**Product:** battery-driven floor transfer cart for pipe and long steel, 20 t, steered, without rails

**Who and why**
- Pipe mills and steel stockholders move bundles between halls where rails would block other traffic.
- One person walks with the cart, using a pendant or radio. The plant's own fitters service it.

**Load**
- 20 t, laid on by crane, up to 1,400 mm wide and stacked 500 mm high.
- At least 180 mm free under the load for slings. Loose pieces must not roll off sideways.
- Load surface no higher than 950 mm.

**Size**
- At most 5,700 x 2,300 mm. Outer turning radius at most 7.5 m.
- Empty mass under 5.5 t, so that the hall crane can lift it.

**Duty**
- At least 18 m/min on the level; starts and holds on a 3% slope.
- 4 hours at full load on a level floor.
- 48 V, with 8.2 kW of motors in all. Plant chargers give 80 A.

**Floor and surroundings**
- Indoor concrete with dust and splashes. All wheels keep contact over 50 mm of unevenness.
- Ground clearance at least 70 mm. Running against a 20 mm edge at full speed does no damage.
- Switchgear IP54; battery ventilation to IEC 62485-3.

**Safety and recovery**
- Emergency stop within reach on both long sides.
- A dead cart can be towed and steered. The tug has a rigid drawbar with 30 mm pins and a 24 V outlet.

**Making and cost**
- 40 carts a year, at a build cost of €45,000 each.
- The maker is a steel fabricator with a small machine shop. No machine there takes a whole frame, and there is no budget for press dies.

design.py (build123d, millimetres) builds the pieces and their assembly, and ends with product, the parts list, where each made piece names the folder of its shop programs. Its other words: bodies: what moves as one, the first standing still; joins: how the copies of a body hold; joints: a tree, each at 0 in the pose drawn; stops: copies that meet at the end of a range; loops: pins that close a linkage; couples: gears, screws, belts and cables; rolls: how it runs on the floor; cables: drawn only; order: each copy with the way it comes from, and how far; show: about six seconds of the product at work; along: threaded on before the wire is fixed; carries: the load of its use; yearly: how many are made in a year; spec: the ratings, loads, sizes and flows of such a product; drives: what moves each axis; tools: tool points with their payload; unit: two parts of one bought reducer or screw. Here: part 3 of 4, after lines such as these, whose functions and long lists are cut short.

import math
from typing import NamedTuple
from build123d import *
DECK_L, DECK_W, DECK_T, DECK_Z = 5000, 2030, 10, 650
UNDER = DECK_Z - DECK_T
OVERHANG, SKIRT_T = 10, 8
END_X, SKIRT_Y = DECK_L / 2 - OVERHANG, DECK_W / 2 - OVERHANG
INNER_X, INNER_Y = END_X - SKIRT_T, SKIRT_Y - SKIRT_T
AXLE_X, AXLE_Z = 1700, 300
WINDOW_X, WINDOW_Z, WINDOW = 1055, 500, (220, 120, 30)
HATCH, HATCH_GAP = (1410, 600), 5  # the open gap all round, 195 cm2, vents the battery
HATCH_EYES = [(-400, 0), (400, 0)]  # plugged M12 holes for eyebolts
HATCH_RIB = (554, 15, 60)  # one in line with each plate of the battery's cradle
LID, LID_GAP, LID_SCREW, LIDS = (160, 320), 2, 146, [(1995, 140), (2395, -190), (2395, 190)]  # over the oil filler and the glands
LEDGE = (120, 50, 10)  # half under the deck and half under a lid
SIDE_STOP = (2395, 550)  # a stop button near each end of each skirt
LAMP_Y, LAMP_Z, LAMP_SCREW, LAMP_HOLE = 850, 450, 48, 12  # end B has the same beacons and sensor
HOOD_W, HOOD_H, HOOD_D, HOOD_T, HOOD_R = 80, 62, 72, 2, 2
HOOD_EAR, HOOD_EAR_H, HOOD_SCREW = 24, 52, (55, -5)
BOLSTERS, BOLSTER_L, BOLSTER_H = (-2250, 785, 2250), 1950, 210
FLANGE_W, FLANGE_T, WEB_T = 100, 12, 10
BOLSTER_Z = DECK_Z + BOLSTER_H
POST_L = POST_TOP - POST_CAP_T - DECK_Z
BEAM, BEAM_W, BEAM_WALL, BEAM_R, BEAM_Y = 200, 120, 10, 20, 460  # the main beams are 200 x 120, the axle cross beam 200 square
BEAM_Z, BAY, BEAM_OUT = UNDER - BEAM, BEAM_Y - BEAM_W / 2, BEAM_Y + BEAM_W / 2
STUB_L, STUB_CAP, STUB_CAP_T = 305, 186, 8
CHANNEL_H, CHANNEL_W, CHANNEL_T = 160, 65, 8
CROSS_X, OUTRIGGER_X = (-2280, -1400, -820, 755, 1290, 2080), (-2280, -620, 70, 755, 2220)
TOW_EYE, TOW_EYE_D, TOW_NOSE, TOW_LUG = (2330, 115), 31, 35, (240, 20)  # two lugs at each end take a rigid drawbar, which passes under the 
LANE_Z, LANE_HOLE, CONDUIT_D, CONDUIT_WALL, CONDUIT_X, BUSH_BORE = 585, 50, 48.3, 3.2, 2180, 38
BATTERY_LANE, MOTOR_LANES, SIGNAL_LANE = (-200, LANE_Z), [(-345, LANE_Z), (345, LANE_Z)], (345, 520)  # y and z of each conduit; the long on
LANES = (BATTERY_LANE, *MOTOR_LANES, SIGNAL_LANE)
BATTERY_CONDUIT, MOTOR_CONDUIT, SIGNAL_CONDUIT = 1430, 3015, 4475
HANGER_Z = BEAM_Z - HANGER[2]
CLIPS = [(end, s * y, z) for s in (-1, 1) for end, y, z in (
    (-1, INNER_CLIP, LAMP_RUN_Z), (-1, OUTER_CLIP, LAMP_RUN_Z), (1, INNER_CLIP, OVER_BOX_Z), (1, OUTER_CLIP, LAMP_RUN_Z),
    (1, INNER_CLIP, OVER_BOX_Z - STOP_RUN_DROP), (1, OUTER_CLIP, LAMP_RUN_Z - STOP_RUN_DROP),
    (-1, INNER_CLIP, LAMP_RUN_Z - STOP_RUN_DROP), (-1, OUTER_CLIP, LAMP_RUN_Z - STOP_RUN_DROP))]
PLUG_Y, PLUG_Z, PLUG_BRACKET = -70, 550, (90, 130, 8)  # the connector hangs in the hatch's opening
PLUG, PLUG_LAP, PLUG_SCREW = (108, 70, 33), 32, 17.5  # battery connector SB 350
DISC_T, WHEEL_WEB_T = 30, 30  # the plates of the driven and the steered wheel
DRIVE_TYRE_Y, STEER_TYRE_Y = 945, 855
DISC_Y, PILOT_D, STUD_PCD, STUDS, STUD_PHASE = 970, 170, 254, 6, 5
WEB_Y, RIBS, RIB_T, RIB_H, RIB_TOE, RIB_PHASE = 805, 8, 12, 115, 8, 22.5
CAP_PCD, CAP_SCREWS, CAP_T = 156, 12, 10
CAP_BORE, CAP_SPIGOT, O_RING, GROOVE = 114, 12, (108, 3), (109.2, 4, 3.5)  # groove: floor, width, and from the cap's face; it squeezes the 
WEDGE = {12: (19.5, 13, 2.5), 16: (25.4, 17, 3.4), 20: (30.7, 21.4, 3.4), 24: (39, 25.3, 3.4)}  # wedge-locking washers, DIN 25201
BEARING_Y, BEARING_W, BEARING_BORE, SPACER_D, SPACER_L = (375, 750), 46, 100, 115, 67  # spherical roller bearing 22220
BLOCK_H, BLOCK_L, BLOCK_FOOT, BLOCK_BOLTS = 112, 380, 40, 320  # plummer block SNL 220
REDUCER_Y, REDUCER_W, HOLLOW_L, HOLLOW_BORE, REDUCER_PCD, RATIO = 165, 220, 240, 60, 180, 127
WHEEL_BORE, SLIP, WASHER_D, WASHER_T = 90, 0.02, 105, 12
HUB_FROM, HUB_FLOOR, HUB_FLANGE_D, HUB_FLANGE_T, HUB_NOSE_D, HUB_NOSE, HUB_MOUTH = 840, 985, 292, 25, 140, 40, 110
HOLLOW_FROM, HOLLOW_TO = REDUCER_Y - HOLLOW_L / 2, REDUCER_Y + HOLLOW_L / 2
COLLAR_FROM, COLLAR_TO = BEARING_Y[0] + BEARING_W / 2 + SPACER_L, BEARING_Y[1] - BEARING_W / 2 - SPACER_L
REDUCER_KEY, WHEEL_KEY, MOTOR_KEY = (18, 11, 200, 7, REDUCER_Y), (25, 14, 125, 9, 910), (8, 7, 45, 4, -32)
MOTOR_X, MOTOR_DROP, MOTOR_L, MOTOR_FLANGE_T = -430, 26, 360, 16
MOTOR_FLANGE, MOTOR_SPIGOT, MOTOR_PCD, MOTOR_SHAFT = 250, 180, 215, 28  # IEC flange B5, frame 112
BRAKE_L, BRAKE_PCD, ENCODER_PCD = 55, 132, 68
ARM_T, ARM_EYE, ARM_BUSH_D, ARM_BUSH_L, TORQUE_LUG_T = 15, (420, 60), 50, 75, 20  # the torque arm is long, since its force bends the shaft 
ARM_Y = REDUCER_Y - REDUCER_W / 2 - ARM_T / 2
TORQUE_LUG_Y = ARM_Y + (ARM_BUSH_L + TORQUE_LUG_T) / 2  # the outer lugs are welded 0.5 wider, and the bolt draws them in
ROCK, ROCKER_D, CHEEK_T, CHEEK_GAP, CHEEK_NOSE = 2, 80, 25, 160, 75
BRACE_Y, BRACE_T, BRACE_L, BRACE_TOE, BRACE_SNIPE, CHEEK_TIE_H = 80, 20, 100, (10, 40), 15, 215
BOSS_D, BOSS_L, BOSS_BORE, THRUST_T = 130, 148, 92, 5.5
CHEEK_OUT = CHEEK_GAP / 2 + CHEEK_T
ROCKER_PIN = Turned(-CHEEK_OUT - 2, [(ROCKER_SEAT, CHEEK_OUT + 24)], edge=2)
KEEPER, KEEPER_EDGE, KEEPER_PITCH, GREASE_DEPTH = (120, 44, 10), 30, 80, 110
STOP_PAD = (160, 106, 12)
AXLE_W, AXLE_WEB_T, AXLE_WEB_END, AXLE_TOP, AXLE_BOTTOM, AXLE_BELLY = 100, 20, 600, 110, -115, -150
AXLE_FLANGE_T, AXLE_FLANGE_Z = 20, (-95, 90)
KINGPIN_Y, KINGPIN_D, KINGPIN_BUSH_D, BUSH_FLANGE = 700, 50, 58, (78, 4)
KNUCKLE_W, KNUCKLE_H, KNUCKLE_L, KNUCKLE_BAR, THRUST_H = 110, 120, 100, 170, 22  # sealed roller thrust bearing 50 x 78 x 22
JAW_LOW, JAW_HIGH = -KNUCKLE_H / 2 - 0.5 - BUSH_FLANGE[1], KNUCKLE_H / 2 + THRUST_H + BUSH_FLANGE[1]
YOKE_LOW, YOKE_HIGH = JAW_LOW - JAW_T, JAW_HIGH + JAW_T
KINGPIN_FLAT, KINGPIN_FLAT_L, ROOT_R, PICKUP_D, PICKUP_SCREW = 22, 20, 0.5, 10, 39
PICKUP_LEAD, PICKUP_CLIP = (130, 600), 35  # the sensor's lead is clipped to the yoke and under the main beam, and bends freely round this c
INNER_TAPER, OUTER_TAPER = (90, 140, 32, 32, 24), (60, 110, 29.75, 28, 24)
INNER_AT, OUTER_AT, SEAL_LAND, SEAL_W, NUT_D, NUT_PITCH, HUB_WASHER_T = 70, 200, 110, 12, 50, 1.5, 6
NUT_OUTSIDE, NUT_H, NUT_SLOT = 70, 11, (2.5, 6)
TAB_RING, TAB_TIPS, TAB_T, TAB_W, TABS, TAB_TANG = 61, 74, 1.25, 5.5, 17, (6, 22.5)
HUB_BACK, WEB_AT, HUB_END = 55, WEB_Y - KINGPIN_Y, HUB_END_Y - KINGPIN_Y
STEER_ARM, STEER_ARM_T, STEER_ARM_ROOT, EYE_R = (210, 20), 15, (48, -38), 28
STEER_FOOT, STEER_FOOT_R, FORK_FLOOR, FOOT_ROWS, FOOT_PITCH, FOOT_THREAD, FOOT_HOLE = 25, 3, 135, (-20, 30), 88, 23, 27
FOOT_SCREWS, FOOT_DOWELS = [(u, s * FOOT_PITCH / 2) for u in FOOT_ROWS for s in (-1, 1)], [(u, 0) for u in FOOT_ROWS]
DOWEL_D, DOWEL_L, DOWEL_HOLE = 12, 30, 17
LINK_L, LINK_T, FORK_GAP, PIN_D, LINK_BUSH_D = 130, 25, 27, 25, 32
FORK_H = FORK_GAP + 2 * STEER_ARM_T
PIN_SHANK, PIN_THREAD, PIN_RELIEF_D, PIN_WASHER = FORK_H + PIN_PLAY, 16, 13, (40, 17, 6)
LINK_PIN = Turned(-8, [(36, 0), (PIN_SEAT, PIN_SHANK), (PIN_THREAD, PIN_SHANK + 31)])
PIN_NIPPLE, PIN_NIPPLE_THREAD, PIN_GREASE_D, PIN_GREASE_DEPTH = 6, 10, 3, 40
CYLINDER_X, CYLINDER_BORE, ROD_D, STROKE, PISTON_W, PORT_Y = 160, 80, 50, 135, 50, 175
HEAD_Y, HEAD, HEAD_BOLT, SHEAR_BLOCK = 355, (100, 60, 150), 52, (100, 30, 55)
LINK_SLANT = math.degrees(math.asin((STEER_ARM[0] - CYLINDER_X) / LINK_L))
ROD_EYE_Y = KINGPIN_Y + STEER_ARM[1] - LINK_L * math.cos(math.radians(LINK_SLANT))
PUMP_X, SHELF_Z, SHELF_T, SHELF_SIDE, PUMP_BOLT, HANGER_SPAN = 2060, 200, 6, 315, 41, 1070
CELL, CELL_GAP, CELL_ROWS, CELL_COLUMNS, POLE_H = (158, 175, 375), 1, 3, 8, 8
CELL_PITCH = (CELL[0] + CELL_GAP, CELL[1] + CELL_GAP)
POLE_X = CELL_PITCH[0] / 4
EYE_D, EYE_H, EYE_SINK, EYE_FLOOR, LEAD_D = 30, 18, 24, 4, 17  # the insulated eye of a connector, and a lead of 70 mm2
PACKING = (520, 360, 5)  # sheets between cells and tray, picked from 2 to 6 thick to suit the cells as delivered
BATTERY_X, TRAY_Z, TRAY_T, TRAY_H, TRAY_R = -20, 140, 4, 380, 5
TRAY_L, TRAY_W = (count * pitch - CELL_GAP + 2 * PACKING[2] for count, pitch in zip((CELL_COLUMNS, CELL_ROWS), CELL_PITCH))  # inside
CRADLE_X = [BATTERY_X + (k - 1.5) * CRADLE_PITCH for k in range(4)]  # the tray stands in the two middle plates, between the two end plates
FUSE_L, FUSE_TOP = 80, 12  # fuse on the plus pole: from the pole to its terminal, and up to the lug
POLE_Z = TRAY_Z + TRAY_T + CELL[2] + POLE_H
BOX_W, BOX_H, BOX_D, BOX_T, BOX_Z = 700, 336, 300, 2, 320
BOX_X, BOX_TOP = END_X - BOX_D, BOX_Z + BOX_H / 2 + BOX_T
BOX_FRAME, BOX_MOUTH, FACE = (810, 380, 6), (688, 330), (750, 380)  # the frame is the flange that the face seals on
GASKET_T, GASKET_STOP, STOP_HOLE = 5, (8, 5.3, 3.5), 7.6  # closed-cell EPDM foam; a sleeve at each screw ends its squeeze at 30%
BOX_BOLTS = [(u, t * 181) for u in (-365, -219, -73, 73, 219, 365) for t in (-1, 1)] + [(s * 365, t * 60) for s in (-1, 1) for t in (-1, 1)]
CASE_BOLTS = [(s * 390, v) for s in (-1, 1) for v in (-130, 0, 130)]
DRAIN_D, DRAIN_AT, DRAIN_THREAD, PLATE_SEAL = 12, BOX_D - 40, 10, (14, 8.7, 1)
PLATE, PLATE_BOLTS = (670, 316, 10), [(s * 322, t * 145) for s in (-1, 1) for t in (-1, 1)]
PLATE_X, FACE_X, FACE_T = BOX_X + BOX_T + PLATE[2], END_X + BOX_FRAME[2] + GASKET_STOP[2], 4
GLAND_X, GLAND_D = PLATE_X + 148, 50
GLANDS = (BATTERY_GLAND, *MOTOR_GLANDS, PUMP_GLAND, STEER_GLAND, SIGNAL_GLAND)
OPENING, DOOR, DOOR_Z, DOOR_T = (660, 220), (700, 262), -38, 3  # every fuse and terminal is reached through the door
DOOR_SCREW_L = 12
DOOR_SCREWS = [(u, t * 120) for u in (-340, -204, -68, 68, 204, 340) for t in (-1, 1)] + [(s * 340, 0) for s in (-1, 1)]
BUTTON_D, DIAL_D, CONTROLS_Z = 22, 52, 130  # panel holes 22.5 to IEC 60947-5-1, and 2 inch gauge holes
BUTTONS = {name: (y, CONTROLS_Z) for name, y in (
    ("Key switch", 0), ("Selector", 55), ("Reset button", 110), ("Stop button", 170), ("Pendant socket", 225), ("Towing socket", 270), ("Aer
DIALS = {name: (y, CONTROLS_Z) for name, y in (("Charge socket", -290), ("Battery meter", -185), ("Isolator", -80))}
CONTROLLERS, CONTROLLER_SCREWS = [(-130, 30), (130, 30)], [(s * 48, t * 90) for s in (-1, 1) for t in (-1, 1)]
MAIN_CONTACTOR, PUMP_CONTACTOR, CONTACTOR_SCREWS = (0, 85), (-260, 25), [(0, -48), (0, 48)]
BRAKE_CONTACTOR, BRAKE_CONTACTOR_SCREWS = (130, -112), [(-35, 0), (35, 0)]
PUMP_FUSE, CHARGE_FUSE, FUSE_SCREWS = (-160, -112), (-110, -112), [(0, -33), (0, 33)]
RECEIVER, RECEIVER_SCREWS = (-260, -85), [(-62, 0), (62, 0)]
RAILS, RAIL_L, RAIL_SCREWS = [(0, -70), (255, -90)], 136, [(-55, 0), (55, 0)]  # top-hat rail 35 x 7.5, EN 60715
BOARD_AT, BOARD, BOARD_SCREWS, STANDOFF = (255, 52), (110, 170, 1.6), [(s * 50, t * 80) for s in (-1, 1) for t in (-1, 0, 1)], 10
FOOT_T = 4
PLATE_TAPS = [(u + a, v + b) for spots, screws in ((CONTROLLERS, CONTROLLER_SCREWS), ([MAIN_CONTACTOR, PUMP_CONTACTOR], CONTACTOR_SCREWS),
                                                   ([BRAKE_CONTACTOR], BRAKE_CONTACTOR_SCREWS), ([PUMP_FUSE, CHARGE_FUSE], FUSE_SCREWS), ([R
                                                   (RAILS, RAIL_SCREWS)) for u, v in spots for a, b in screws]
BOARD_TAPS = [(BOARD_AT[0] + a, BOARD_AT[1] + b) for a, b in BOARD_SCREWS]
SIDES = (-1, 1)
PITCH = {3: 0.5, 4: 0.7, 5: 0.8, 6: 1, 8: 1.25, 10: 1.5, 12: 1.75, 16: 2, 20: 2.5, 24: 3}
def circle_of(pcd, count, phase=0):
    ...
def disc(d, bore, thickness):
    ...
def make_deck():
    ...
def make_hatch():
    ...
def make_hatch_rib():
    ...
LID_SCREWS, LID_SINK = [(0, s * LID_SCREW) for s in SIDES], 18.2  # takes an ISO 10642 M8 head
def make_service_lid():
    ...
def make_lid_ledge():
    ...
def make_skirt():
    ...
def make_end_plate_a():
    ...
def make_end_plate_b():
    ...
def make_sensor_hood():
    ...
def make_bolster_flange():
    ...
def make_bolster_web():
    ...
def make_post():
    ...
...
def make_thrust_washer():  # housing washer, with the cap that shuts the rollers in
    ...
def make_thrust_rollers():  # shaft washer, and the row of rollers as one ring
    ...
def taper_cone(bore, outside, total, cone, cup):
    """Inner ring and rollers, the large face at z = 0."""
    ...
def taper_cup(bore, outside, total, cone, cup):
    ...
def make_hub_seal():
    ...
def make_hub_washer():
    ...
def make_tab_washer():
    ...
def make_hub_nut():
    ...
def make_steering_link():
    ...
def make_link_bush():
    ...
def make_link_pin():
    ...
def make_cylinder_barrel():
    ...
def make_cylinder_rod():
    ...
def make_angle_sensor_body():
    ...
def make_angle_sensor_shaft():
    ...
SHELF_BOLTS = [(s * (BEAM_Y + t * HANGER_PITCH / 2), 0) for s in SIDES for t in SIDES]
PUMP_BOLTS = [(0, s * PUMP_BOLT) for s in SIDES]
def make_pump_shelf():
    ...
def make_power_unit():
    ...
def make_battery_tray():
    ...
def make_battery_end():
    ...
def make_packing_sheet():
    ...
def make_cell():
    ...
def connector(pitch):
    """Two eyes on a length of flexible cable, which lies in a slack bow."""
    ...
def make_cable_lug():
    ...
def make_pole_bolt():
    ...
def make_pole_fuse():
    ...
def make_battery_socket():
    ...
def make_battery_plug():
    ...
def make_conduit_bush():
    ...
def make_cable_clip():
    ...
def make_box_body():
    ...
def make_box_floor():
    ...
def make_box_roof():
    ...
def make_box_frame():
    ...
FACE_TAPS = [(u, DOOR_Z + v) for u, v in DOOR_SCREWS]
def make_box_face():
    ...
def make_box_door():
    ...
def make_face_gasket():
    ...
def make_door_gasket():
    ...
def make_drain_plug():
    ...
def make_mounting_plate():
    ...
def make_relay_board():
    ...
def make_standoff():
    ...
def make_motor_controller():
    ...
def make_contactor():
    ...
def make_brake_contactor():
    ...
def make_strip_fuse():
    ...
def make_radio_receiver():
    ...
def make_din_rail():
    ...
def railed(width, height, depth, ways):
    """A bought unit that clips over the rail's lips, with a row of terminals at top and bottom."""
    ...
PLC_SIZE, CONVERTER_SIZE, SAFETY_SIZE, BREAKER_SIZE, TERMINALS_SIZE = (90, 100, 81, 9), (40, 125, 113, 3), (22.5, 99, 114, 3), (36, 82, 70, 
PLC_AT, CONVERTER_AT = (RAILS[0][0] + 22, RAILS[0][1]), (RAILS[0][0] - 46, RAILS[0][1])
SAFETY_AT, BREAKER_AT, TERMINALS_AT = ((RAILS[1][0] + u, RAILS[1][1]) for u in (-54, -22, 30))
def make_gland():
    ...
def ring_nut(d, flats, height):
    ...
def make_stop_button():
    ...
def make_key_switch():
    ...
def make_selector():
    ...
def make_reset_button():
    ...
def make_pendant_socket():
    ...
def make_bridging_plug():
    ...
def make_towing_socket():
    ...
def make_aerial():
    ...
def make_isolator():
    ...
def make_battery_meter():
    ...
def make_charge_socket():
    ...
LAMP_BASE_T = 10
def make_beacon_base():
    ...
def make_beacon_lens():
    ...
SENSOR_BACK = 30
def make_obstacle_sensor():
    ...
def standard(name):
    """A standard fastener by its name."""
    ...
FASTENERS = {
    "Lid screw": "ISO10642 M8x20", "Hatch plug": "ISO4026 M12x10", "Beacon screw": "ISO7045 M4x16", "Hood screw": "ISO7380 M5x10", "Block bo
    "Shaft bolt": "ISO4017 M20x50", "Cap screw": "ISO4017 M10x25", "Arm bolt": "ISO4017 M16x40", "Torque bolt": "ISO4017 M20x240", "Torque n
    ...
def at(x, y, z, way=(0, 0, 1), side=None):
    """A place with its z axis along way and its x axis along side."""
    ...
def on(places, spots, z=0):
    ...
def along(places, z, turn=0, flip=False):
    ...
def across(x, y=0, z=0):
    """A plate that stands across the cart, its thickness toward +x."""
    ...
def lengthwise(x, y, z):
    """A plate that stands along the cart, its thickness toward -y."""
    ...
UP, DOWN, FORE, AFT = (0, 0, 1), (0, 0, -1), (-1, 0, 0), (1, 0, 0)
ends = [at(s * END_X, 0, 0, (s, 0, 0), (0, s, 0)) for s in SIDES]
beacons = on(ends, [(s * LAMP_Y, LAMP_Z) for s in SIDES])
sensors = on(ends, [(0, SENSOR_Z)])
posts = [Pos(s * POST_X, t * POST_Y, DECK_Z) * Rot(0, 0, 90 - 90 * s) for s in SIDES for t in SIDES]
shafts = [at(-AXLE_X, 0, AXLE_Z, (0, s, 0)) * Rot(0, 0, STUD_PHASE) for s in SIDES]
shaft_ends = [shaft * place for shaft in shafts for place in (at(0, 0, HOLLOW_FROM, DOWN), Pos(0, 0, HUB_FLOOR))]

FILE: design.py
hubs = along(shafts, DISC_Y)
blocks = [lengthwise(-AXLE_X, s * y, AXLE_Z) for s in SIDES for y in BEARING_Y]
reducers = [Pos(-AXLE_X, s * REDUCER_Y, AXLE_Z) * Rot(0, 0, 180) for s in SIDES]
motors = [place * Location(MOTOR_PLANE) for place in reducers]
arms = [at(-AXLE_X, s * ARM_Y, AXLE_Z, (0, 1, 0), FORE) for s in SIDES]
middle_lug = at(-AXLE_X, 0, AXLE_Z, (0, 1, 0), FORE)
kingpins = [Pos(AXLE_X, s * KINGPIN_Y, AXLE_Z) * Rot(0, 0, 180) for s in SIDES]
yokes = [Pos(AXLE_X, s * KINGPIN_Y, AXLE_Z) * Rot(0, 0, 90 * s) for s in SIDES]
spindles = [at(AXLE_X, s * KINGPIN_Y, AXLE_Z, (0, s, 0), FORE) for s in SIDES]
steering_arms = [at(AXLE_X, s * KINGPIN_Y, AXLE_Z, (0, 0, s)) for s in SIDES]
arm_feet = [arm * Location(FOOT_FACE) for arm in steering_arms]
rocker, keeper = at(AXLE_X, 0, AXLE_Z, FORE, UP), at(AXLE_X - CHEEK_OUT, 0, AXLE_Z, FORE, (0, -1, 0))
cylinder = Pos(AXLE_X + CYLINDER_X, 0, AXLE_Z)
rod_eyes = [(AXLE_X + CYLINDER_X, s * ROD_EYE_Y, AXLE_Z) for s in SIDES]
arm_eyes = [(AXLE_X + STEER_ARM[0], s * (KINGPIN_Y + STEER_ARM[1]), AXLE_Z) for s in SIDES]
eyes = [Pos(*eye) for pair in zip(rod_eyes, arm_eyes) for eye in pair]
shelf = at(PUMP_X, 0, SHELF_Z, UP, (0, 1, 0))
lids = [Pos(x, y, UNDER) for x, y in LIDS]
ROWS = [(row - (CELL_ROWS - 1) / 2) * CELL_PITCH[1] for row in range(CELL_ROWS)]
COLUMNS = [(column - (CELL_COLUMNS - 1) / 2) * CELL_PITCH[0] for column in range(CELL_COLUMNS)]
LAST_POLE = COLUMNS[-1] + POLE_X
tray, poles = Pos(BATTERY_X, 0, TRAY_Z), Pos(BATTERY_X, 0, POLE_Z)
plus_pole = poles * Pos(LAST_POLE, ROWS[0]) * Rot(0, 0, 120)
lugs = [poles * Pos(-LAST_POLE, ROWS[-1]) * Rot(0, 0, -45), plus_pole * Pos(FUSE_L, 0, FUSE_TOP) * Rot(0, 0, -30)]
plug = at(HATCH[0] / 2, PLUG_Y, PLUG_Z, FORE, (0, -1, 0))
side_stops = [at(t * SIDE_STOP[0], s * SKIRT_Y, SIDE_STOP[1], (0, s, 0)) for s in SIDES for t in SIDES]
plate, face = across(PLATE_X, 0, BOX_Z), across(FACE_X + FACE_T, 0, BOX_Z)
door = face * Pos(0, DOOR_Z, GASKET_STOP[2])
conduits = list(zip(LANES, (BATTERY_CONDUIT, MOTOR_CONDUIT, MOTOR_CONDUIT, SIGNAL_CONDUIT)))
# Bolts on wedge-locking washers: thread, and the faces that they clamp
LOCKED = {
    "Block": (24, [at(-AXLE_X + t * BLOCK_BOLTS / 2, s * y, AXLE_Z + BLOCK_H - BLOCK_FOOT, DOWN) for s in SIDES for y in BEARING_Y for t in SIDES]),
    "Shaft": (20, along(shaft_ends, WASHER_T)),
    "Arm": (16, on([at(-AXLE_X, s * ARM_Y, AXLE_Z, (0, -s, 0)) for s in SIDES], REDUCER_BOLTS, ARM_T / 2)),
    "Motor": (12, on(motors, MOTOR_BOLTS, MOTOR_FLANGE_T)),
    "Keeper": (12, on([keeper], KEEPER_BOLTS, KEEPER[2])),
    "Cylinder": (16, [cylinder * at(HEAD[0] / 2, s * HEAD_Y, t * HEAD_BOLT, AFT) for s in SIDES for t in SIDES]),
    "Hanger": (16, [at(PUMP_X, y, HANGER_Z - SHELF_T, DOWN) for y, _ in SHELF_BOLTS]),
}

PLACES = {
    "Deck": [Pos(0, 0, UNDER)],
    "Hatch": [Pos(0, 0, UNDER)],
    "Hatch rib": [Pos(x, 0, UNDER - HATCH_RIB[2]) * Rot(0, 0, 90) for x in CRADLE_X],
    "Hatch plug": on([Pos(0, 0, DECK_Z)], HATCH_EYES),
    "Service lid": lids,
    "Lid screw": on(lids, LID_SCREWS, DECK_T - 0.14),
    "Lid ledge": [lid * Rot(0, 0, turn) * Pos(0, LID[1] / 2, -LEDGE[2]) for lid in lids for turn in (0, 180)],
    "Skirt": [lengthwise(0, -INNER_Y, 0), lengthwise(0, SKIRT_Y, 0)],
    "End plate A": along(ends[:1], -SKIRT_T),
    "End plate B": along(ends[1:], -SKIRT_T),
    "Sensor hood": sensors,
    "Hood screw": on(sensors, [(s * HOOD_SCREW[0], HOOD_SCREW[1]) for s in SIDES], HOOD_T),
    "Obstacle sensor": sensors,
    "Sensor nut": along(sensors, -SKIRT_T, flip=True),
    "Beacon base": beacons,
    "Beacon lens": beacons,
    "Beacon screw": on(beacons, [(0, t * LAMP_SCREW) for t in SIDES], LAMP_BASE_T),
    "Bolster flange": [Pos(x, 0, z) * Rot(0, 0, 90) for x in BOLSTERS for z in (DECK_Z, BOLSTER_Z - FLANGE_T)],
    "Bolster web": [Pos(x, 0, DECK_Z + FLANGE_T) * Rot(0, 0, 90) for x in BOLSTERS],
    "Post": posts,
    "Post cap": along(posts, POST_L),
    "Post collar": along(posts, BOLSTER_H - FLANGE_T),
    "Side gusset": [post * Rot(0, 0, turn) * Rot(90, 0, 0) for post in posts for turn in (90, -90)],
    "Front gusset": [post * Rot(0, 0, 180) * Rot(90, 0, 0) for post in posts],
    "Main beam": [Pos(0, s * BEAM_Y, UNDER - BEAM / 2) for s in SIDES],
    "Axle cross beam": [Pos(-AXLE_X, 0, UNDER - BEAM / 2) * Rot(0, 0, 90)],
    "Axle stub": [Pos(-AXLE_X, s * (BEAM_OUT + STUB_L / 2), UNDER - BEAM / 2) * Rot(0, 0, 90) for s in SIDES],
    "Stub cap": [at(-AXLE_X, s * (BEAM_OUT + STUB_L), UNDER - BEAM / 2, (0, s, 0)) for s in SIDES],
    "Cross member": [across(x, 0, UNDER - CHANNEL_H / 2) for x in CROSS_X],
    "Outrigger": [across(x, s * (INNER_Y + BEAM_OUT) / 2, UNDER - CHANNEL_H / 2) for s in SIDES for x in OUTRIGGER_X],
    "Lifting plate": [at(t * WINDOW_X, 0, 0, (s, 0, 0), (0, s, 0)) for s in SIDES for t in SIDES],
    "Rocker cheek": [across(AXLE_X + x, 0, AXLE_Z) for x in (-CHEEK_OUT, CHEEK_GAP / 2)],
    "Rocker gusset": [at(AXLE_X + s * CHEEK_OUT, t * BRACE_Y, AXLE_Z, (0, -s, 0), (s, 0, 0)) for s in SIDES for t in SIDES],
    "Cheek tie": [lengthwise(AXLE_X, s * BRACE_Y, UNDER) for s in SIDES],
    "Tow lug": [lengthwise(t * TOW_EYE[0], s * BEAM_Y, TOW_EYE[1]) for s in SIDES for t in SIDES],
    "Stop pad": [Pos(AXLE_X, s * BEAM_Y, BEAM_Z - STOP_PAD[2]) for s in SIDES],
    "Cradle plate": [across(x) for x in CRADLE_X[1:3]],
    "Cradle end": [across(x) for x in CRADLE_X[::3]],
    "Hanger pad": [Pos(PUMP_X, s * BEAM_Y, HANGER_Z) for s in SIDES],
    "Bearing pad": [at(-AXLE_X, s * y, BEAM_Z, DOWN) for s in SIDES for y in BEARING_Y],
    "Tie plate": [at(-AXLE_X, s * sum(BEARING_Y) / 2, BEAM_Z, DOWN) for s in SIDES],

    "Torque lug": [middle_lug * Pos(0, 0, k * TORQUE_LUG_Y) for k in (-1, 0, 1)],
    "Battery conduit": [at(CONDUIT_X, *BATTERY_LANE, FORE)],
    "Motor conduit": [at(CONDUIT_X, *lane, FORE) for lane in MOTOR_LANES],
    "Signal conduit": [at(CONDUIT_X, *SIGNAL_LANE, FORE)],
    "Conduit bush": [at(CONDUIT_X, *lane, AFT) for lane in LANES] + [at(CONDUIT_X - length, *lane, FORE) for lane, length in conduits],
    "Cable clip": [at(s * INNER_X, y, z, (-s, 0, 0)) for s, y, z in CLIPS]
                  + [at(AXLE_X + PICKUP_CLIP, PICKUP_LEAD[1], AXLE_Z + YOKE_HIGH), at(AXLE_X + PICKUP_LEAD[0], BEAM_Y, BEAM_Z, DOWN, (0, 1, 0))],
    "Plug bracket": along([plug], -PLUG_BRACKET[2]),
    "Rim": along(shafts, DRIVE_TYRE_Y) + along(spindles, STEER_TYRE_Y - KINGPIN_Y, RIB_PHASE),  # each rim's seam lies over a rib
    "Tyre": along(shafts, DRIVE_TYRE_Y) + along(spindles, STEER_TYRE_Y - KINGPIN_Y),
    "Wheel disc": hubs,
    "Disc rib": [hub * Rot(0, 0, 360 * k / RIBS) * Rot(-90, 0, 0) for hub in hubs for k in range(RIBS)],
    "Drive hub": hubs,
    "Hub cap": along(hubs, HUB_NOSE),
    "Wheel stud": along(on(hubs, circle_of(STUD_PCD, STUDS)), -HUB_FLANGE_T, flip=True),
    "Wheel nut": on(hubs, circle_of(STUD_PCD, STUDS), DISC_T),
    "Wheel web": along(spindles, WEB_AT),
    "Wheel rib": [spindle * Pos(0, 0, WEB_AT + WHEEL_WEB_T) * Rot(0, 0, RIB_PHASE + 360 * k / RIBS) * Rot(90, 0, 0) for spindle in spindles for k in range(RIBS)],
    "Steer hub": spindles,
    "Bearing cap": along(spindles, HUB_END),
    "Cap ring": along(spindles, HUB_END - GROOVE[2] - GROOVE[1] / 2),
    "Cap screw": on(spindles, circle_of(CAP_PCD, CAP_SCREWS), HUB_END + CAP_T),
    **{f"{name} washer": faces for name, (d, faces) in LOCKED.items()},
    **{f"{name} bolt": along(faces, WEDGE[d][2]) for name, (d, faces) in LOCKED.items()},
    "Drive shaft": shafts,
    "Wheel key": [shaft * Location(key_seat(WHEEL_BORE, WHEEL_KEY)) for shaft in shafts],
    "Reducer key": [shaft * Location(key_seat(HOLLOW_BORE, REDUCER_KEY)) for shaft in shafts],
    "Reducer spacer": along(shafts, HOLLOW_TO),
    "Shoulder ring": [shaft * place for shaft in shafts for place in (Pos(0, 0, COLLAR_FROM - SPACER_L), at(0, 0, COLLAR_TO + SPACER_L, DOWN))],
    "Wheel spacer": along(shafts, HUB_FROM - SPACER_L),
    "End washer": shaft_ends,
    "Plummer block": blocks,
    "Roller bearing": blocks,
    "Reducer case": reducers,
    "Reducer output": along(shafts, REDUCER_Y),
    "Reducer input": motors,
    "Torque arm": arms,
    "Torque bush": on(arms, [ARM_EYE]),
    "Torque bolt": along(on([middle_lug], [ARM_EYE]), -TORQUE_LUG_Y - TORQUE_LUG_T / 2, flip=True),
    "Torque nut": on([middle_lug], [ARM_EYE], TORQUE_LUG_Y + TORQUE_LUG_T / 2),
    "Motor stator": motors,
    "Motor rotor": motors,
    "Motor key": [motor * Location(key_seat(MOTOR_SHAFT, MOTOR_KEY)) for motor in motors],
    "Brake magnet": along(motors, MOTOR_L),
    "Brake disc": along(motors, MOTOR_L),
    "Brake screw": on(motors, BRAKE_BOLTS, MOTOR_L + BRAKE_L),
    "Encoder body": along(motors, MOTOR_L + BRAKE_L),
    "Encoder disc": along(motors, MOTOR_L + BRAKE_L),
    "Encoder screw": on(motors, ENCODER_SCREWS, MOTOR_L + BRAKE_L + 3),
    "Axle web": [across(AXLE_X + s * (AXLE_W + AXLE_WEB_T) / 2, 0, AXLE_Z) for s in SIDES],
    "Axle flange": [Pos(AXLE_X, 0, AXLE_Z + z) * Rot(0, 0, 90) for z in AXLE_FLANGE_Z],
    "Rocker boss": [rocker],
    "Rocker bush": [at(AXLE_X + s * BOSS_L / 2, 0, AXLE_Z, (s, 0, 0)) for s in SIDES],
    "Rocker pin": [rocker],
    "Grease nipple": along([rocker], ROCKER_PIN.outside[-1][1]) + [yoke * place for yoke in yokes for place in JAW_NIPPLES],
    "Keeper plate": [keeper],
    "Yoke": yokes,
    "Cylinder seat": [at(AXLE_X + AXLE_W / 2 + AXLE_WEB_T, s * HEAD_Y, AXLE_Z, AFT, UP) for s in SIDES],
    "Shear block": [at(AXLE_X + AXLE_W / 2 + AXLE_WEB_T, s * (HEAD_Y + (HEAD[1] + SHEAR_BLOCK[1]) / 2), AXLE_Z, AFT, UP) for s in SIDES],
    "Kingpin bush": [yoke * place for yoke in yokes for place in (Pos(0, 0, JAW_LOW) * Rot(0, 180, 0), Pos(0, 0, JAW_HIGH))],
    "Knuckle": spindles,
    "Seal ring": along(spindles, KNUCKLE_L / 2),
    "Steering arm": steering_arms,
    "Steering dowel": on(arm_feet, FOOT_DOWELS, -DOWEL_L / 2),
    "Steering screw": along(on(arm_feet, FOOT_SCREWS), -STEER_FOOT, flip=True),
    "Kingpin": kingpins,
    "Kingpin screw": [pin * across(KINGPIN_FLAT + 45) for pin in kingpins],
    "Jam nut": [pin * across(KNUCKLE_W / 2) for pin in kingpins],
    "Thrust washer": along(kingpins, KNUCKLE_H / 2),
    "Thrust rollers": along(kingpins, KNUCKLE_H / 2),
    "Hub seal": along(spindles, HUB_BACK + 1),
    "Inner cone": along(spindles, INNER_AT),
    "Inner cup": along(spindles, INNER_AT),
    "Outer cone": along(spindles, OUTER_AT, flip=True),
    "Outer cup": along(spindles, OUTER_AT, flip=True),
    "Hub washer": along(spindles, OUTER_AT),
    "Tab washer": along(spindles, OUTER_AT + HUB_WASHER_T),
    "Hub nut": along(spindles, OUTER_AT + HUB_WASHER_T + TAB_T),
    "Cylinder barrel": [cylinder],
    "Cylinder rod": [cylinder],
    "Steering link": [Pos(*((Vector(a) + Vector(b)) / 2)) * Rot(0, 0, 90 - s * LINK_SLANT) for s, a, b in zip(SIDES, rod_eyes, arm_eyes)],
    "Link bush": along(eyes, -LINK_T / 2),
    "Link pin": along(eyes, FORK_H / 2, flip=True),
    "Pin nipple": along(eyes, FORK_H / 2 - LINK_PIN.start),
    "Pin washer": along(eyes, FORK_H / 2 - PIN_SHANK, flip=True),
    "Pin nut": along(eyes, FORK_H / 2 - PIN_SHANK - PIN_WASHER[2], flip=True),
    "Angle sensor body": along(yokes[1:], YOKE_HIGH),
    "Angle sensor shaft": along(yokes[1:], YOKE_HIGH),
    "Angle sensor screw": on(along(yokes[1:], YOKE_HIGH), PICKUP_TAPS, FOOT_T),
    "Pump shelf": [shelf],
    "Power unit": along([shelf], SHELF_T),
    "Pump bolt": along(on([shelf], PUMP_BOLTS), 0, flip=True),
    "Battery tray": [tray * Rot(0, 0, 90)],
    "Battery end": [tray * across(x) for x in (-TRAY_L / 2 - TRAY_T, TRAY_L / 2)],
    "Packing sheet": [tray * at(s * TRAY_L / 2, 0, TRAY_T + PACKING[1] / 2, (-s, 0, 0)) for s in SIDES]
                     + [tray * at(t * TRAY_L / 4, s * TRAY_W / 2, TRAY_T + TRAY_R + PACKING[1] / 2, (0, -s, 0)) for s in SIDES for t in SIDES],
    "Cell": [tray * Pos(x, y, TRAY_T) for y in ROWS for x in COLUMNS],
    "Cell link": [poles * Pos(x + CELL_PITCH[0] / 2, y) for y in ROWS for x in COLUMNS[:-1]],
    "Row link": [poles * Pos(s * LAST_POLE, s * CELL_PITCH[1] / 2) * Rot(0, 0, -90 * s) for s in SIDES],
    "Pole fuse": [plus_pole],
    "Cable lug": lugs,
    "Pole bolt": on([poles], [(x + s * POLE_X, y) for y in ROWS for x in COLUMNS for s in SIDES], EYE_FLOOR) + along(lugs[1:], EYE_FLOOR),
    "Battery socket": [plug],
    "Battery plug": [plug],
    "Plug screw": on([plug], PLUG_TAPS, PLUG[2]),
    "Box body": [across(BOX_X, 0, BOX_Z)],
    "Box floor": [at(BOX_X, 0, BOX_Z - BOX_H / 2 - BOX_T, UP, (0, -1, 0))],
    "Box roof": [at(BOX_X, 0, BOX_TOP - BOX_T, UP, (0, -1, 0))],
    "Box frame": [across(END_X, 0, BOX_Z)],
    "Case bolt": on([across(END_X, 0, BOX_Z)], CASE_BOLTS, BOX_FRAME[2]),
    "Box face": along([face], -FACE_T),
    "Face gasket": along([face], -FACE_T - GASKET_T),
    "Panel bolt": on([face], BOX_BOLTS),
    "Box door": [door],
    "Door gasket": along([door], -GASKET_T),
    "Door screw": on([door], DOOR_SCREWS, DOOR_T),
    "Gasket stop": on([face], BOX_BOLTS, -FACE_T - GASKET_STOP[2]) + on([face], FACE_TAPS),
    "Drain plug": [at(BOX_X + DRAIN_AT, 0, BOX_Z - BOX_H / 2 - BOX_T, DOWN)],
    "Drain nut": [Pos(BOX_X + DRAIN_AT, 0, BOX_Z - BOX_H / 2)],
    "Gland": [Pos(GLAND_X, y, BOX_TOP) for y in GLANDS],
    "Gland nut": [at(GLAND_X, y, BOX_TOP - BOX_T, DOWN) for y in GLANDS],
    "Mounting plate": along([plate], -PLATE[2]),
    "Plate seal": along(on([plate], PLATE_BOLTS), -PLATE[2] - BOX_T, flip=True),
    "Plate bolt": along(on([plate], PLATE_BOLTS), -PLATE[2] - BOX_T - PLATE_SEAL[2], flip=True),
    "Plate nut": on([plate], PLATE_BOLTS),
    "Motor controller": on([plate], CONTROLLERS),
    "Contactor": on([plate], [MAIN_CONTACTOR, PUMP_CONTACTOR]),
    "Brake contactor": on([plate], [BRAKE_CONTACTOR]),
    "Pump fuse": on([plate], [PUMP_FUSE]),
    "Charge fuse": on([plate], [CHARGE_FUSE]),
    "Radio receiver": on([plate], [RECEIVER]),
    "Unit screw": on([plate], PLATE_TAPS[:-4], FOOT_T),
    "DIN rail": on([plate], RAILS),
    "Rail screw": on([plate], PLATE_TAPS[-4:], 1),
    "PLC": on([plate], [PLC_AT]),
    "Converter": on([plate], [CONVERTER_AT]),
    "Safety relay": on([plate], [SAFETY_AT]),
    "Breaker": on([plate], [BREAKER_AT]),
    "Terminal strip": on([plate], [TERMINALS_AT]),
    "Standoff": on([plate], BOARD_TAPS),
    "Relay board": on([plate], [BOARD_AT], STANDOFF),
    "Board screw": on([plate], BOARD_TAPS, STANDOFF + BOARD[2]),
    **{name: on([face], [spot]) + side_stops * (name == "Stop button") for name, spot in (BUTTONS | DIALS).items()},
    "Bridging plug": on([face], [BUTTONS["Pendant socket"]]),
    "Button nut": along(on([face], BUTTONS.values()), -FACE_T, flip=True) + along(side_stops, -SKIRT_T, flip=True),
    "Dial nut": along(on([face], DIALS.values()), -FACE_T, flip=True),
}


def copies(name, piece=None):
    piece = piece or standard(FASTENERS[name])
    return [place * piece for place in PLACES[name]]


if __name__ == "__main__":
    assembly = Compound(children=[
        *copies("Deck", make_deck()),  # Deck
        *copies("Hatch", make_hatch()),  # Hatch
        *copies("Hatch rib", make_hatch_rib()),  # Hatch rib
        *copies("Hatch plug"),  # Hatch plug
        *copies("Service lid", make_service_lid()),  # Service lid
        *copies("Lid screw"),  # Lid screw
        *copies("Lid ledge", make_lid_ledge()),  # Lid ledge
        *copies("Skirt", make_skirt()),  # Skirt
        *copies("End plate A", make_end_plate_a()),  # End plate A
        *copies("End plate B", make_end_plate_b()),  # End plate B
        *copies("Sensor hood", make_sensor_hood()),  # Sensor hood
        *copies("Hood screw"),  # Hood screw
        *copies("Obstacle sensor", make_obstacle_sensor()),  # Obstacle sensor
        *copies("Sensor nut", ring_nut(18, 24, 4)),  # Sensor nut
        *copies("Beacon base", make_beacon_base()),  # Beacon base
        *copies("Beacon lens", make_beacon_lens()),  # Beacon lens
        *copies("Beacon screw"),  # Beacon screw
        *copies("Bolster flange", make_bolster_flange()),  # Bolster flange
        *copies("Bolster web", make_bolster_web()),  # Bolster web
        *copies("Post", make_post()),  # Post
        *copies("Post cap", make_post_cap()),  # Post cap
        *copies("Post collar", make_post_collar()),  # Post collar
        *copies("Side gusset", make_side_gusset()),  # Side gusset
        *copies("Front gusset", make_front_gusset()),  # Front gusset
        *copies("Main beam", make_main_beam()),  # Main beam
        *copies("Axle cross beam", make_axle_cross_beam()),  # Axle cross beam
        *copies("Axle stub", make_axle_stub()),  # Axle stub
        *copies("Stub cap", make_stub_cap()),  # Stub cap
        *copies("Cross member", make_cross_member()),  # Cross member
        *copies("Outrigger", make_outrigger()),  # Outrigger
        *copies("Lifting plate", make_lifting_plate()),  # Lifting plate
        *copies("Rocker cheek", make_rocker_cheek()),  # Rocker cheek
        *copies("Rocker gusset", make_rocker_gusset()),  # Rocker gusset
        *copies("Cheek tie", make_cheek_tie()),  # Cheek tie
        *copies("Tow lug", make_tow_lug()),  # Tow lug
        *copies("Stop pad", make_stop_pad()),  # Stop pad
        *copies("Cradle plate", make_cradle_plate()),  # Cradle plate
        *copies("Cradle end", make_cradle_end()),  # Cradle end
        *copies("Hanger pad", make_hanger_pad()),  # Hanger pad
        *copies("Bearing pad", make_bearing_pad()),  # Bearing pad
        *copies("Tie plate", make_tie_plate()),  # Tie plate
        *copies("Torque lug", make_torque_lug()),  # Torque lug
        *copies("Battery conduit", make_battery_conduit()),  # Battery conduit
        *copies("Motor conduit", make_motor_conduit()),  # Motor conduit
        *copies("Signal conduit", make_signal_conduit()),  # Signal conduit
        *copies("Conduit bush", make_conduit_bush()),  # Conduit bush
        *copies("Cable clip", make_cable_clip()),  # Cable clip
        *copies("Plug bracket", make_plug_bracket()),  # Plug bracket
        *copies("Rim", make_rim()),  # Rim
        *copies("Tyre", make_tyre()),  # Tyre
        *copies("Wheel disc", make_wheel_disc()),  # Wheel disc
        *copies("Disc rib", make_disc_rib()),  # Disc rib
        *copies("Drive hub", make_drive_hub()),  # Drive hub
        *copies("Hub cap", make_hub_cap()),  # Hub cap
        *copies("Wheel stud"),  # Wheel stud
        *copies("Wheel nut"),  # Wheel nut
        *copies("Wheel web", make_wheel_web()),  # Wheel web
        *copies("Wheel rib", make_wheel_rib()),  # Wheel rib
        *copies("Steer hub", make_steer_hub()),  # Steer hub
        *copies("Bearing cap", make_bearing_cap()),  # Bearing cap
        *copies("Cap ring", make_cap_ring()),  # Cap ring
        *copies("Cap screw"),  # Cap screw
        *copies("Drive shaft", make_drive_shaft()),  # Drive shaft
        *copies("Wheel key", parallel_key(WHEEL_KEY)),  # Wheel key
        *copies("Reducer key", parallel_key(REDUCER_KEY)),  # Reducer key
        *copies("Reducer spacer", make_reducer_spacer()),  # Reducer spacer
        *copies("Shoulder ring", make_shoulder_ring()),  # Shoulder ring
        *copies("Wheel spacer", make_wheel_spacer()),  # Wheel spacer
        *copies("End washer", make_end_washer()),  # End washer
        *copies("Shaft washer", disc(*WEDGE[20])),  # Shaft washer
        *copies("Shaft bolt"),  # Shaft bolt
        *copies("Plummer block", make_plummer_block()),  # Plummer block
        *copies("Roller bearing", make_roller_bearing()),  # Roller bearing
        *copies("Block washer", disc(*WEDGE[24])),  # Block washer
        *copies("Block bolt"),  # Block bolt
        *copies("Reducer case", make_reducer_case()),  # Reducer case
        *copies("Reducer output", make_reducer_output()),  # Reducer output
        *copies("Reducer input", make_reducer_input()),  # Reducer input
        *copies("Torque arm", make_torque_arm()),  # Torque arm
        *copies("Arm washer", disc(*WEDGE[16])),  # Arm washer
        *copies("Arm bolt"),  # Arm bolt
        *copies("Torque bush", make_torque_bush()),  # Torque bush
        *copies("Torque bolt"),  # Torque bolt
        *copies("Torque nut"),  # Torque nut
        *copies("Motor stator", make_motor_stator()),  # Motor stator
        *copies("Motor rotor", make_motor_rotor()),  # Motor rotor
        *copies("Motor key", parallel_key(MOTOR_KEY)),  # Motor key
        *copies("Motor washer", disc(*WEDGE[12])),  # Motor washer
        *copies("Motor bolt"),  # Motor bolt
        *copies("Brake magnet", make_brake_magnet()),  # Brake magnet
        *copies("Brake disc", make_brake_disc()),  # Brake disc
        *copies("Brake screw"),  # Brake screw
        *copies("Encoder body", make_encoder_body()),  # Encoder body
        *copies("Encoder disc", make_encoder_disc()),  # Encoder disc
        *copies("Encoder screw"),  # Encoder screw
        *copies("Axle web", make_axle_web()),  # Axle web
        *copies("Axle flange", make_axle_flange()),  # Axle flange
        *copies("Rocker boss", make_rocker_boss()),  # Rocker boss
        *copies("Rocker bush", make_rocker_bush()),  # Rocker bush
        *copies("Rocker pin", make_rocker_pin()),  # Rocker pin
        *copies("Grease nipple", grease_nipple(12, 14, 8)),  # Grease nipple
        *copies("Keeper plate", make_keeper_plate()),  # Keeper plate
        *copies("Keeper washer", disc(*WEDGE[12])),  # Keeper washer
        *copies("Keeper bolt"),  # Keeper bolt
        *copies("Yoke", make_yoke()),  # Yoke
        *copies("Cylinder seat", make_cylinder_seat()),  # Cylinder seat
        *copies("Shear block", make_shear_block()),  # Shear block
        *copies("Kingpin bush", make_kingpin_bush()),  # Kingpin bush
        *copies("Knuckle", make_knuckle()),  # Knuckle
        *copies("Seal ring", make_seal_ring()),  # Seal ring
        *copies("Steering arm", make_steering_arm()),  # Steering arm
        *copies("Steering dowel", disc(DOWEL_D, 0, DOWEL_L)),  # Steering dowel
        *copies("Steering screw"),  # Steering screw
        *copies("Kingpin", make_kingpin()),  # Kingpin
        *copies("Kingpin screw"),  # Kingpin screw
        *copies("Jam nut"),  # Jam nut
        *copies("Thrust washer", make_thrust_washer()),  # Thrust washer
        *copies("Thrust rollers", make_thrust_rollers()),  # Thrust rollers
        *copies("Hub seal", make_hub_seal()),  # Hub seal
        *copies("Inner cone", taper_cone(*INNER_TAPER)),  # Inner cone
        *copies("Inner cup", taper_cup(*INNER_TAPER)),  # Inner cup
        *copies("Outer cone", taper_cone(*OUTER_TAPER)),  # Outer cone
        *copies("Outer cup", taper_cup(*OUTER_TAPER)),  # Outer cup
        *copies("Hub washer", make_hub_washer()),  # Hub washer
        *copies("Tab washer", make_tab_washer()),  # Tab washer
        *copies("Hub nut", make_hub_nut()),  # Hub nut
        *copies("Cylinder barrel", make_cylinder_barrel()),  # Cylinder barrel
        *copies("Cylinder rod", make_cylinder_rod()),  # Cylinder rod
        *copies("Cylinder washer", disc(*WEDGE[16])),  # Cylinder washer
        *copies("Cylinder bolt"),  # Cylinder bolt
        *copies("Steering link", make_steering_link()),  # Steering link
        *copies("Link bush", make_link_bush()),  # Link bush
        *copies("Link pin", make_link_pin()),  # Link pin
        *copies("Pin nipple", grease_nipple(PIN_NIPPLE, 7, 6)),  # Pin nipple
        *copies("Pin washer", disc(*PIN_WASHER)),  # Pin washer
        *copies("Pin nut"),  # Pin nut
        *copies("Angle sensor body", make_angle_sensor_body()),  # Angle sensor body
        *copies("Angle sensor shaft", make_angle_sensor_shaft()),  # Angle sensor shaft
        *copies("Angle sensor screw"),  # Angle sensor screw
        *copies("Pump shelf", make_pump_shelf()),  # Pump shelf
        *copies("Power unit", make_power_unit()),  # Power unit
        *copies("Pump bolt"),  # Pump bolt
        *copies("Hanger washer", disc(*WEDGE[16])),  # Hanger washer
        *copies("Hanger bolt"),  # Hanger bolt
        *copies("Battery tray", make_battery_tray()),  # Battery tray
        *copies("Battery end", make_battery_end()),  # Battery end
        *copies("Packing sheet", make_packing_sheet()),  # Packing sheet
        *copies("Cell", make_cell()),  # Cell
        *copies("Cell link", connector(CELL_PITCH[0] - 2 * POLE_X)),  # Cell link
        *copies("Row link", connector(CELL_PITCH[1])),  # Row link
        *copies("Pole fuse", make_pole_fuse()),  # Pole fuse
        *copies("Cable lug", make_cable_lug()),  # Cable lug
        *copies("Pole bolt", make_pole_bolt()),  # Pole bolt
        *copies("Battery socket", make_battery_socket()),  # Battery socket
        *copies("Battery plug", make_battery_plug()),  # Battery plug
        *copies("Plug screw"),  # Plug screw
        *copies("Box body", make_box_body()),  # Box body
        *copies("Box floor", make_box_floor()),  # Box floor
        *copies("Box roof", make_box_roof()),  # Box roof
        *copies("Box frame", make_box_frame()),  # Box frame
        *copies("Box face", make_box_face()),  # Box face
        *copies("Face gasket", make_face_gasket()),  # Face gasket
        *copies("Case bolt"),  # Case bolt
        *copies("Panel bolt"),  # Panel bolt
        *copies("Box door", make_box_door()),  # Box door
        *copies("Door gasket", make_door_gasket()),  # Door gasket
        *copies("Gasket stop", disc(*GASKET_STOP)),  # Gasket stop
        *copies("Door screw", standard(f"ISO7045 M5x{DOOR_SCREW_L}")),  # Door screw
        *copies("Drain plug", make_drain_plug()),  # Drain plug
        *copies("Drain nut", ring_nut(DRAIN_D, 17, 5)),  # Drain nut
        *copies("Gland", make_gland()),  # Gland
        *copies("Gland nut", ring_nut(GLAND_D, 60, 8)),  # Gland nut
        *copies("Mounting plate", make_mounting_plate()),  # Mounting plate
        *copies("Plate seal", disc(*PLATE_SEAL)),  # Plate seal
        *copies("Plate bolt"),  # Plate bolt
        *copies("Plate nut"),  # Plate nut
        *copies("Motor controller", make_motor_controller()),  # Motor controller
        *copies("Contactor", make_contactor()),  # Contactor
        *copies("Brake contactor", make_brake_contactor()),  # Brake contactor
        *copies("Pump fuse", make_strip_fuse()),  # Pump fuse
        *copies("Charge fuse", make_strip_fuse()),  # Charge fuse
        *copies("Radio receiver", make_radio_receiver()),  # Radio receiver
        *copies("Unit screw"),  # Unit screw
        *copies("DIN rail", make_din_rail()),  # DIN rail
        *copies("Rail screw"),  # Rail screw
        *copies("PLC", railed(*PLC_SIZE)),  # PLC
        *copies("Converter", railed(*CONVERTER_SIZE)),  # Converter
        *copies("Safety relay", railed(*SAFETY_SIZE)),  # Safety relay
        *copies("Breaker", railed(*BREAKER_SIZE)),  # Breaker
        *copies("Terminal strip", railed(*TERMINALS_SIZE)),  # Terminal strip
        *copies("Standoff", make_standoff()),  # Standoff
        *copies("Relay board", make_relay_board()),  # Relay board
        *copies("Board screw"),  # Board screw

        *copies("Stop button", make_stop_button()),  # Stop button
        *copies("Key switch", make_key_switch()),  # Key switch
        *copies("Selector", make_selector()),  # Selector
        *copies("Reset button", make_reset_button()),  # Reset button
        *copies("Pendant socket", make_pendant_socket()),  # Pendant socket
        *copies("Bridging plug", make_bridging_plug()),  # Bridging plug
        *copies("Towing socket", make_towing_socket()),  # Towing socket
        *copies("Aerial", make_aerial()),  # Aerial
        *copies("Isolator", make_isolator()),  # Isolator
        *copies("Battery meter", make_battery_meter()),  # Battery meter
        *copies("Charge socket", make_charge_socket()),  # Charge socket
        *copies("Button nut", ring_nut(BUTTON_D, 27, 6)),  # Button nut
        *copies("Dial nut", ring_nut(DIAL_D, 62, 8)),  # Dial nut
    ])

# ---------------------------------------------------------------- The product

YELLOW, BLACK, GREY = "#f7d708 paint", "#1b1c1f paint", "#d9dadb paint"
S235, S355, ALLOY, C45, BRONZE, SHEET = "mild steel S235", "structural steel S355", "alloy steel 42CrMo4", "steel C45", "phosphor bronze", "steel DC01"
MADE = [
    (S235, YELLOW, "Deck", "Hatch", "Service lid", "End plate A", "End plate B", "Post cap", "Post collar", "Side gusset", "Front gusset"),
    (S355, YELLOW, "Skirt", "Bolster flange", "Bolster web", "Post", "Lifting plate", "Hatch rib"),
    (S235, BLACK, "Lid ledge", "Stub cap", "Cross member", "Outrigger", "Stop pad", "Hanger pad", "Battery conduit", "Motor conduit", "Signal conduit", "Plug bracket",
     "Keeper plate", "Pump shelf", "Battery tray", "Battery end"),
    (S355, BLACK, "Main beam", "Axle cross beam", "Axle stub", "Rocker cheek", "Rocker gusset", "Cheek tie", "Tow lug", "Bearing pad", "Tie plate", "Torque lug",
     "Rim", "Wheel disc", "Disc rib", "Wheel web", "Wheel rib", "Steer hub",
     "Cradle plate", "Cradle end", "Torque arm", "Axle web", "Axle flange", "Rocker boss", "Yoke", "Cylinder seat", "Shear block", "Steering arm", "Steering link"),
    (S355, "zinc steel", "End washer", "Hub washer"),
    (C45, BLACK, "Bearing cap", "Hub cap"),
    (C45, "blackened steel", "Reducer spacer", "Shoulder ring", "Wheel spacer"),
    (C45, "steel", "Seal ring"),
    (ALLOY, "steel", "Drive shaft", "Rocker pin", "Kingpin", "Link pin"),
    (ALLOY, BLACK, "Knuckle"),
    ("ductile iron", BLACK, "Drive hub"),
    (BRONZE, BRONZE, "Rocker bush", "Kingpin bush", "Link bush"),
    ("rubber", "#c8892c plastic", "Tyre"),  # a urethane rubber: TYRE_COMPOUND
    (SHEET, "#3f5fa8 paint", "Sensor hood"),
    (SHEET, GREY, "Box body", "Box floor", "Box roof", "Box frame", "Box face", "Box door"),
    ("foam", "black rubber", "Face gasket", "Door gasket"),
    ("aluminium 6061-T6", "aluminium", "Mounting plate"),
    ("PP", "white plastic", "Packing sheet"),
    ("FR4", "green plastic", "Relay board"),
]


def thread(male, d, start, end, pitch=None):
    return {"male": male, "d": d, "pitch": pitch or PITCH[d], "from": list(start), "to": list(end)}


def taps(d, spots, top, depth):
    return [thread(False, d, (x, y, top), (x, y, top - depth)) for x, y in spots]


def bought(name, material, finish, grams, *threads):
    return {"bought": name, "material": material, "finish": finish, "grams": grams, **({"threads": list(threads)} if threads else {})}


def barrel(d, back, pitch):
    return thread(True, d, (0, 0, 0), (0, 0, -back), pitch)


def nut(d, height, pitch):
    return thread(False, d, (0, 0, 0), (0, 0, height), pitch)


MOTOR = "separately excited DC traction motor 48 V 3.5 kW 1450 rpm, IP44, flange B5 250"
REDUCER = f"helical-bevel reducer size 87, ratio {RATIO}, hollow shaft 60, 2700 N m"
BRAKE, ENCODER = "spring-applied disc brake 24 V 40 W, set to 18 N m, with 12 V suppressor", "hollow-shaft incremental encoder 24 V, 64 pulses"
BLOCK = "plummer block SNL 220 with spherical roller bearing 22220 and seals"
CYLINDER = "double-rod hydraulic steering cylinder 80/50, stroke 270, 160 bar, with forks"
THRUST, PICKUP, BEACON = "sealed kingpin roller thrust bearing 50 x 78 x 22, static rating 300 kN", "Hall angle sensor 24 V, 120 degrees, 4 to 20 mA", "LED beacon with sounder 24 V 3 W"
CONNECTOR, DARK, UNIT_BLUE = "battery connector SB 350, 350 A, keyed pair", "black plastic", "#3c5a78 paint"
BOUGHT = {
    "Motor stator": bought(MOTOR, "steel", BLACK, 30000, *taps(6, BRAKE_BOLTS, MOTOR_L, 20)),
    "Motor rotor": bought(MOTOR, "steel", "copper", 15000),
    "Brake magnet": bought(BRAKE, "steel", BLACK, 5000, *taps(4, ENCODER_SCREWS, BRAKE_L, 12)),
    "Brake disc": bought(BRAKE, "steel", "steel", 500),
    "Encoder body": bought(ENCODER, "aluminium", DARK, 180),
    "Encoder disc": bought(ENCODER, "steel", "steel", 40),
    "Reducer case": bought(REDUCER, "cast iron", UNIT_BLUE, 72000, *[thread(False, 16, (x, s * REDUCER_W / 2, z), (x, s * (REDUCER_W / 2 - 30), z)) for x, z in REDUCER_BOLTS for s in SIDES],
                           *[thread(False, 12, *(MOTOR_PLANE.from_local_coords((x, y, z)) for z in (0, -20))) for x, y in MOTOR_BOLTS]),
    "Reducer output": bought(REDUCER, "steel", "steel", 19000),
    "Reducer input": bought(REDUCER, "steel", "steel", 4500),
    "Plummer block": bought(BLOCK, "cast steel", UNIT_BLUE, 19500),
    "Roller bearing": bought(BLOCK, "bearing steel", "steel", 3000),
    "Wheel key": bought("parallel key DIN 6885 A 25x14x125", C45, "steel", 330),
    "Reducer key": bought("parallel key DIN 6885 A 18x11x200", C45, "steel", 300),
    "Motor key": bought("parallel key DIN 6885 A 8x7x45", C45, "steel", 20),
    "Torque bush": bought("rubber-metal bush 20 x 50 x 75", "steel", "black rubber", 420),
    "Thrust washer": bought(THRUST, "bearing steel", "steel", 160),
    "Thrust rollers": bought(THRUST, "bearing steel", "steel", 230),
    "Inner cone": bought("taper roller bearing 32018 X", "bearing steel", "steel", 1200),
    "Inner cup": bought("taper roller bearing 32018 X", "bearing steel", "steel", 550),
    "Outer cone": bought("taper roller bearing 32212", "bearing steel", "steel", 750),
    "Outer cup": bought("taper roller bearing 32212", "bearing steel", "steel", 420),
    "Hub seal": bought("radial shaft seal 110x140x12 NBR", "rubber NBR", "black rubber", 110),
    "Pin washer": bought("heavy washer DIN 7349 17", "steel", "zinc steel", 48),
    **{f"{name} washer": bought(f"wedge-locking washer pair M{d}, DIN 25201", "steel", "zinc steel", round(d * d / 37)) for name, (d, _) in LOCKED.items()},
    "Cap ring": {"bought": "ORING %gx%g" % O_RING},
    "Hub nut": bought("slotted lock nut KM 10, M50x1.5", "steel", "steel", 140, nut(NUT_D, NUT_H, NUT_PITCH)),
    "Tab washer": bought("tab washer MB 10", "steel", "steel", 16),
    "Steering dowel": {"bought": f"ISO2338 {DOWEL_D}x{DOWEL_L}"},
    "Grease nipple": bought("grease nipple M12", "steel", "zinc steel", 12, barrel(12, 8, 1.75)),
    "Pin nipple": bought("grease nipple M6", "steel", "zinc steel", 3, barrel(PIN_NIPPLE, 6, 1)),
    "Cylinder barrel": bought(CYLINDER, "steel", BLACK, 30000),
    "Cylinder rod": bought(CYLINDER, "steel", "chrome", 23000),
    "Power unit": bought("hydraulic power unit 48 V 1.2 kW, 4 l/min, 140 bar, with 5 l tank, relief valve, 4/3 solenoid valve 24 V with manual override, pilot checks, hand pump and bypass cock",
                         "aluminium", "#4a4d52 paint", 22500, *taps(10, PUMP_BOLTS, 22, 22)),
    "Angle sensor body": bought(PICKUP, "aluminium", DARK, 110),
    "Angle sensor shaft": bought(PICKUP, "stainless steel", "steel", 25),
    "Cell": bought("valve-regulated gel lead-acid traction cell 2 V 440 Ah", "PP", "#8f9499 plastic", 26000, *taps(10, [(s * POLE_X, 0) for s in SIDES], CELL[2] + POLE_H, 22)),
    "Cell link": bought("fully insulated flexible cell connector 70 mm2, M10, 80 long", "copper", DARK, 110),
    "Row link": bought("fully insulated flexible cell connector 70 mm2, M10, 175 long", "copper", DARK, 180),
    "Pole bolt": bought("insulated pole bolt M10x20 with thread lock", "stainless steel", DARK, 25, barrel(10, 20, 1.5)),
    "Pole fuse": bought("class T fuse 250 A, 160 V DC, breaks 20 kA, in an insulated pole holder", "copper", "#b3201c plastic", 280, *taps(10, [(FUSE_L, 0)], FUSE_TOP, 18)),
    "Cable lug": bought("fully insulated end terminal 70 mm2, M10", "copper", DARK, 60),
    "Battery socket": bought(CONNECTOR, "PC", "#2f5fb0 plastic", 380),
    "Battery plug": bought(CONNECTOR, "PC", "#2f5fb0 plastic", 400),
    "Conduit bush": bought("barbed push-in conduit end bush 42", "PA6", DARK, 8),
    "Cable clip": bought("self-adhesive cable clip 8", "PA6", DARK, 3),
    "Gland": bought("cable gland M50x1.5 with multi-hole insert and sealing ring, IP65", "PA6", DARK, 70, barrel(GLAND_D, 12, 1.5)),
    "Gland nut": bought("gland lock nut M50x1.5", "PA6", DARK, 12, nut(GLAND_D, 8, 1.5)),
    "Drain plug": bought("drain and breather plug M12x1.5 with sealing ring, IP66", "PA6", DARK, 3, barrel(DRAIN_D, DRAIN_THREAD, 1.5)),
    "Drain nut": bought("gland lock nut M12x1.5", "PA6", DARK, 1, nut(DRAIN_D, 5, 1.5)),
    "Plate seal": bought("bonded sealing washer M8", "steel", "zinc steel", 1),
    "Gasket stop": bought("spacer sleeve 8 x 5.3 x 3.5", "brass", "nickel", 1),
    "Door screw": bought(f"self-sealing pan head screw M5x{DOOR_SCREW_L}, O-ring under its head", "stainless steel", "steel", 3, barrel(5, DOOR_SCREW_L, PITCH[5])),
    "Beacon base": bought(BEACON, "ABS", "white plastic", 70),
    "Beacon lens": bought(BEACON, "PC", "#d8202a plastic", 60),
    "Obstacle sensor": bought("diffuse photoelectric sensor M18, 24 V, 2 m, IP66", "brass", DARK, 70, barrel(18, SENSOR_BACK, 1)),
    "Sensor nut": bought("sensor lock nut M18x1", "brass", "nickel", 7, nut(18, 4, 1)),
    "Motor controller": bought("DC traction motor controller 48 V 275 A, limit set to 135 A, with encoder input and precharge from its key input", "aluminium", DARK, 1700),
    "Contactor": bought("DC contactor 48 V 250 A, coil 24 V, with mirror contact", "PBT-GF30", DARK, 700),
    "Brake contactor": bought("two-pole DC contactor 60 V, 10 A DC-13, coil 24 V, with two mirror contacts", "PBT-GF30", DARK, 240),
    "Pump fuse": bought("strip fuse 50 A, 80 V, in a covered holder", "PBT-GF30", DARK, 50),
    "Charge fuse": bought("strip fuse 100 A, 80 V, in a covered holder", "PBT-GF30", DARK, 50),
    "Radio receiver": bought("industrial radio remote receiver 24 V, 433 MHz, with two stop relays and an aerial socket", "ABS", "#e08a1e plastic", 450),
    "PLC": bought("compact PLC 24 V, 12 inputs, 8 outputs, NC alarm relay, analogue input and CAN, clips on a DIN rail", "ABS", "#565b63 plastic", 350),
    "Converter": bought("DC/DC converter 48 V to 24 V 240 W, 15 A for 3 s, clips on a DIN rail", "aluminium", "aluminium", 760),
